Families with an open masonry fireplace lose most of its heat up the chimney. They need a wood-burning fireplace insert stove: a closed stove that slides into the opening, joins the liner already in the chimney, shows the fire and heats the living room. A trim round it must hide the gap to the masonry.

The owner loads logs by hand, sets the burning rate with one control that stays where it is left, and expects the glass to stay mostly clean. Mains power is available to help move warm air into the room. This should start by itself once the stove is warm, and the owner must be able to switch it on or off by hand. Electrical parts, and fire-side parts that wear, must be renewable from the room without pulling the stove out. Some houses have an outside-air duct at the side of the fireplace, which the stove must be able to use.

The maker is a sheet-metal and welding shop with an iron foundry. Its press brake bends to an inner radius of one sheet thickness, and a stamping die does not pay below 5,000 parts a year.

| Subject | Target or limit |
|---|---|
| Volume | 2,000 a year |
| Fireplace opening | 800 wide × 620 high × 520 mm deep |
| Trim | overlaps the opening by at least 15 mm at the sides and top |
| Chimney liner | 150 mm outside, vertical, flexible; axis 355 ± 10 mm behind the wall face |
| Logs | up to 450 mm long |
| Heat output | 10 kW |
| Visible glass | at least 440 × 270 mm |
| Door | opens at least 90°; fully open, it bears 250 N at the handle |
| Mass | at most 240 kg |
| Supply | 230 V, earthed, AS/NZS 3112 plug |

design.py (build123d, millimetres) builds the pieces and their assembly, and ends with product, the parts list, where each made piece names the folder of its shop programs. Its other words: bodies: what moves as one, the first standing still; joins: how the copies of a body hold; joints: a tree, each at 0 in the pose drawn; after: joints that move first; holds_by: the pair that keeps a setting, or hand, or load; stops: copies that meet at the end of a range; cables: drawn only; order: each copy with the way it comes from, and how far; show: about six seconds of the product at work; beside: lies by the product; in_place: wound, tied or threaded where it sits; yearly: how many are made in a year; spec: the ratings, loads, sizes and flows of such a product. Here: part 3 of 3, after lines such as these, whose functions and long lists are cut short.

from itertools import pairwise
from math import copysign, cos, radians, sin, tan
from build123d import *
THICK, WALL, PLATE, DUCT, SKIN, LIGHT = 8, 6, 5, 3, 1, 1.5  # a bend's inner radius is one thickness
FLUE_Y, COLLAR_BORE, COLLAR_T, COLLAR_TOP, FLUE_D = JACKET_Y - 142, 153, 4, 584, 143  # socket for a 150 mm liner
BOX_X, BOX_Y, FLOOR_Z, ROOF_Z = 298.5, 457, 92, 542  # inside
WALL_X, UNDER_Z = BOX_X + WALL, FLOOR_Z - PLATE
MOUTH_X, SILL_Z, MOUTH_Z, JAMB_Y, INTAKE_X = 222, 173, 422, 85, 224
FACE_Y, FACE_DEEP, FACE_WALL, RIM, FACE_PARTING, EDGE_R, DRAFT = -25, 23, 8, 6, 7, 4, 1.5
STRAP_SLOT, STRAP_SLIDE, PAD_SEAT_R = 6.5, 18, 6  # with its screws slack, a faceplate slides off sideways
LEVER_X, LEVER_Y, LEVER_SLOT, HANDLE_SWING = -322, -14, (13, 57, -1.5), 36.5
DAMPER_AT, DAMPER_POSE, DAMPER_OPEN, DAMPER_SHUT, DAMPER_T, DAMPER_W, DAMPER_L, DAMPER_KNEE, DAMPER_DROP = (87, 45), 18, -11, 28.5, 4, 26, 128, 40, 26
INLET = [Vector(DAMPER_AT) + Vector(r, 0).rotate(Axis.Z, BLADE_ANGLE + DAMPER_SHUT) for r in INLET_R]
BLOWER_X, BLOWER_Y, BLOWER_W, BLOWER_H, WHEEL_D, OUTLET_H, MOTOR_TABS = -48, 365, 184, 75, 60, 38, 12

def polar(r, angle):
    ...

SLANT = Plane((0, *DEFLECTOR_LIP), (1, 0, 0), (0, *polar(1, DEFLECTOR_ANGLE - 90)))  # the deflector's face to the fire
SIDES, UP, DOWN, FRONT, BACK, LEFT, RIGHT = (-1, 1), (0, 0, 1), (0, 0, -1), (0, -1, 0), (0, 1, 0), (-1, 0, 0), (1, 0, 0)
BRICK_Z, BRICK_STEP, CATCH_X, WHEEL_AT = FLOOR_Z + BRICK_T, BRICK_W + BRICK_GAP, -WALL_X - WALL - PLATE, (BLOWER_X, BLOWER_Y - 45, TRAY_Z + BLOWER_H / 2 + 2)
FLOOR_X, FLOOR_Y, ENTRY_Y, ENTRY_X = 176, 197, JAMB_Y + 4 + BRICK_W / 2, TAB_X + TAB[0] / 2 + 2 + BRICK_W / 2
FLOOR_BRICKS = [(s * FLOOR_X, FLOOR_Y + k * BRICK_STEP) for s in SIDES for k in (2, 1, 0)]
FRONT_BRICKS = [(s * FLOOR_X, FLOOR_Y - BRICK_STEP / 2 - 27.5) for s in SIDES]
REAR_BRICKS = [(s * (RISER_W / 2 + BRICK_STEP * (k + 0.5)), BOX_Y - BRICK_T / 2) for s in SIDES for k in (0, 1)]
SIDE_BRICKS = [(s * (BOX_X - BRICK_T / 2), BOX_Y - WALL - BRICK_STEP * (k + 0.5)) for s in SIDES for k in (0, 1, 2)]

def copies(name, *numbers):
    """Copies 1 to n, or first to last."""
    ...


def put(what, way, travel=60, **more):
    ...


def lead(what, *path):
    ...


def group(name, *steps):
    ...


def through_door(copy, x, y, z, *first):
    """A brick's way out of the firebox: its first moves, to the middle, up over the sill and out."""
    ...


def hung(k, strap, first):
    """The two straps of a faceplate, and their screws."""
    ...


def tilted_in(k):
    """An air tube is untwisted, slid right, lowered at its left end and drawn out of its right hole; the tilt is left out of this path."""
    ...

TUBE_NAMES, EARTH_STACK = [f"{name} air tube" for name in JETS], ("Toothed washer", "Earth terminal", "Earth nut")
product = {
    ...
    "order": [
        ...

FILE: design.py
        put("Shell-1", UP, 100), put(["Air sleeve-1", *copies("Faceplate lug", 2)], LEFT), put(["Air sleeve-2", *copies("Faceplate lug", 3, 4)], RIGHT),
        put("Floor-1", FRONT, 480), put("Riser-1", UP, 480),
        group("manifold", "Left channel-1", put("Rear channel-1", BACK), put("Right channel-1", RIGHT),
              put(copies("Channel cap", 2), FRONT), put(copies("Side retainer", 2), DOWN), put(copies("Rear retainer", 2), DOWN)),
        put("@manifold", UP, 240), put(copies("Jamb", 2), FRONT, 120), put("Sill-1", FRONT, 120),
        group("deflector", "Deflector-1", put(copies("Shield nut", 3), tuple(SLANT.z_dir))), put("@deflector", FRONT, 120), put("Front plate-1", FRONT), put("Ash lip-1", FRONT),
        put("Roof-1", UP), put("Collar-1", UP),
        # The firebox is painted. Before the bricks, the baffle goes in end first, is turned across and swung up onto the two rear tubes; its turns are left out of this path
        tilted_in(3), tilted_in(2), lead("Baffle board-1", (0, 0, -150), (0, -480, 0)), tilted_in(1), tilted_in(0),

        *[through_door(f"Firebrick-{k + 1}", x, ENTRY_Y, FLOOR_Z + 40, (0, 0, 40), (0, ENTRY_Y - y, 0)) for k, (x, y) in enumerate(FLOOR_BRICKS)],
        *[through_door(f"Front brick-{k + 1}", x, y, FLOOR_Z + 40, (0, 0, 40)) for k, (x, y) in enumerate(FRONT_BRICKS)],
        *[lead(f"{name} middle brick-1", (0, 0, 100), (0, -480, 0)) for name in ("Long", "Short")],
        # a wall brick is stood at the gap beside its retainer and slid along behind it
        *[through_door(f"Firebrick-{k + 7}", copysign(ENTRY_X, x), y - 36, BRICK_Z, (copysign(ENTRY_X, x) - x, 0, 0), (0, -36, 0)) for k, (x, y) in enumerate(REAR_BRICKS)],
        *[through_door(f"Firebrick-{k + 11}", x, ENTRY_Y, BRICK_Z, (0, ENTRY_Y - y, 0)) for k, (x, y) in enumerate(SIDE_BRICKS)],
        *[lead(c, tuple(SLANT.z_dir * 20), (0, 0, -120), (0, -140, 0)) for c in ["Deflector insulation-1", "Deflector shield-1"]],
        *[lead(c, tuple(SLANT.z_dir * 20), (0, 0, -120), (0, -140, 0)) for c in copies("Shield bolt", 3)],
        group("damper", "Damper bush-1", put("Damper spring-1", UP), put("Damper washer-1", UP), put("Damper-1", UP), put("Damper bolt-1", DOWN)),
        lead("@damper", (0, 0, -10), (0, -140, 0)), put("Air knob-1", (*polar(1, DAMPER_POSE - 90), 0)), put("Knob screw-1", DOWN, 25),
        # Tray, cord and switch are wired and tested on the bench: no lead passes through a closed hole of the stove
        group("switch", "Switch bracket-1", put(["Earth stud-2", "Cable clip stud-1"], BACK), *[put(f"{name}-2", FRONT) for name in EARTH_STACK],
              put(["Rocker switch-1", "Rocker-1"], LEFT), put("Switch boot-1", RIGHT), put("Cable clip-1", FRONT), put("Cable clip nut-1", FRONT)),
        group("thermostat", "Thermal switch leaf-1", put("Thermal switch-1", UP), put(copies("Thermal switch screw", 2), UP), put("Thermal switch boot-1", DOWN, 25)),
        group("blower", "Blower tray-1", put(copies("Tray stud", 8), DOWN), group("box", "Junction box-1", put("Earth stud-1", DOWN)), put("@box", UP),
              put(["Blower-1", "Blower wheel-1", "Motor terminals-1"], UP), put(copies("Blower nut", 2), UP), put("@thermostat", UP), put(copies("Leaf nut", 2), UP),
              put("Toothed washer-1", UP), *[put(f"Earth terminal-{k}", UP) for k in (1, 4, 5)], put("Earth nut-1", UP),
              put("Fuse holder-1", FRONT), put([*copies("Strain relief", 2), "Box grommet-1"], BACK),
              put("Junction box lid-1", UP), put(copies("Lid nut", 2), UP), put("Blower cover-1", UP, 100), put(copies("Cover nut", 2), UP, 100)),
        put("@blower", FRONT, 420), *[lead(c, (0, 0, 20), (0, -100, 0)) for c in copies("Wing nut", 2)],
        put("Toothed washer-3", FRONT), put("Earth terminal-3", FRONT), put("Earth screw-1", FRONT), put(copies("Faceplate screw", 8), FRONT),
        *[group(f"hinge {k}", f"Hinge foot-{k}", put(f"Hinge arm-{k}", RIGHT)) for k in (1, 2)], put("@hinge 1", RIGHT), put("@hinge 2", RIGHT), put(copies("Hinge bolt", 8), RIGHT),
        group("lever", "Lever-1", put("Roller pin-1", RIGHT), put("Roller-1", RIGHT), put("Roller clip-1", FRONT, 20)),
        group("latch", "Handle guide-1", put("Lever washer-1", LEFT), put("@lever", LEFT), put("Pivot screw, thread lock-1", LEFT)),
        group("pane", "Glass-1", {"put": ["Glass gasket-1"], "in_place": "wound"}),  # the tape is folded round the edge
        group("door", "Door-1", put("@pane", BACK), put(copies("Glass frame", 2), BACK), put(copies("Glass clip", 10), BACK), put(copies("Clip screw", 10), BACK), put("Door rope-1", BACK),
              put("Latch spacer-1", BACK), put("Latch spacer-2", BACK), lead("@latch", (0, 32, 8), (0, 0, 11), (0, 80, 0)), put(copies("Guide bolt", 2), BACK),
              put("Grip-1", FRONT), put(copies("Grip screw", 2), LEFT), put(copies("Grip cap", 2), LEFT)),
        put("@door", FRONT, 140), lead("Hinge washer-1", (0, 30, 0), (60, 0, 0)),
        *[lead(c, (0, 0, -s * 110), (0, 30, 0), (60, 0, 0)) for s, c in zip(SIDES, copies("Hinge pin", 2))], put(copies("Set screw", 2), BACK, 30),
        *[lead(c, (0, 0, 50), (0, 14, 0), (-70, 0, 0)) for c in ("Catch spacer-1", "Catch-1")], put(copies("Catch bolt", 4), LEFT),
        lead("Left jacket-1", (0, 0, 25), (-60, 0, 0)), lead("Right jacket-1", (0, 0, 25), (60, 0, 0)), put(copies("Base screw", 2), LEFT), put(copies("Base screw", 3, 4), RIGHT),
        put("Jacket top-1", UP, 600), put(copies("Top screw", 4), UP), put(copies("Back screw", 4) + copies("Base screw", 5, 6), BACK),
        put("Access panel-1", LEFT), put("Access panel-2", RIGHT), put(copies("Panel screw", 2), LEFT), put(copies("Panel screw", 3, 4), RIGHT),
        put(copies("Liner bracket", 3), UP), put(copies("Liner screw", 3), UP), put(copies("Levelling screw", 2), UP),
        group("left", "Left faceplate-1", *hung(2, "Long strap", 1), put("@switch", BACK), put(copies("Switch screw", 2), BACK)),
        group("right", "Right faceplate-1", *hung(3, "Long strap", 3)), group("top", "Top faceplate-1", *hung(0, "Short strap", 1)),
        group("bottom", "Bottom faceplate-1", *hung(1, "Short strap", 3), put("Badge-1", FRONT), put("Badge washer-1", BACK), put("Badge screw-1", BACK)),
        # On site the faceplates slide under the heads of their slack screws, before the stove is pushed home; the bottom one passes over the knob, and comes off alone for blower service
        lead("@left", (-45, 0, 0), (0, -100, 0)), lead("@top", (STRAP_SLIDE, 0, 0), (0, -100, 0)), lead("@right", (45, 0, 0), (0, -100, 0)),
        lead("@bottom", (STRAP_SLIDE, 0, 0), (*polar(110, DAMPER_POSE - 90), 0)), put("Mains plug-1", UP),
    ],
    "beside": ["Mains plug-1"],
    "spec": {
        "size": [918, None, 638], "grams": 215000, "volts": 230, "watts": 25, "mates": [[c, "M12"] for c in copies("Levelling nut", 2)],
        "hot": {"Baffle board-1": 700, "Glass-1": 400, "Roof-1": 400},
        "flows": [
            {"of": "air", "in": [INLET[1].X, FACE_Y + 4, 30], "out": [0, FLUE_Y, COLLAR_TOP - 5], "bore": 30},  # combustion air
            {"of": "air", "in": [INLET[1].X, INLET[1].Y, UNDER_Z - 10], "out": [0, PLATE + 20, SILL_Z - 20], "open": {"damper": DAMPER_OPEN - DAMPER_POSE}, "bore": 30},  # primary air; secondary air is never shut off
            {"of": "air", "in": [BLOWER_X, BLOWER_Y + 10, 20], "out": [0, FACE_Y + 4, 562], "bore": 15},  # room air
        ],
        "loads": [{"joint": "handle", "newtons": 250}, {"joint": "door", "newtons": 250}, {"on": "Floor-1", "newtons": 200, "way": DOWN}],
    },
    "show": [
        {"move": {"damper": DAMPER_OPEN - DAMPER_POSE}, "seconds": 0.8}, {"move": {"handle": HANDLE_SWING}, "seconds": 0.6}, {"move": {"door": 100}, "seconds": 1.5},
        {"move": {"door": 0}, "seconds": 1.5}, {"move": {"handle": 0}, "seconds": 0.6}, {"move": {"damper": DAMPER_SHUT - DAMPER_POSE - 5, "switch": 12}, "seconds": 0.8},
        {"move": {"blower": 1440}, "seconds": 1, "steady": True},
    ],
}
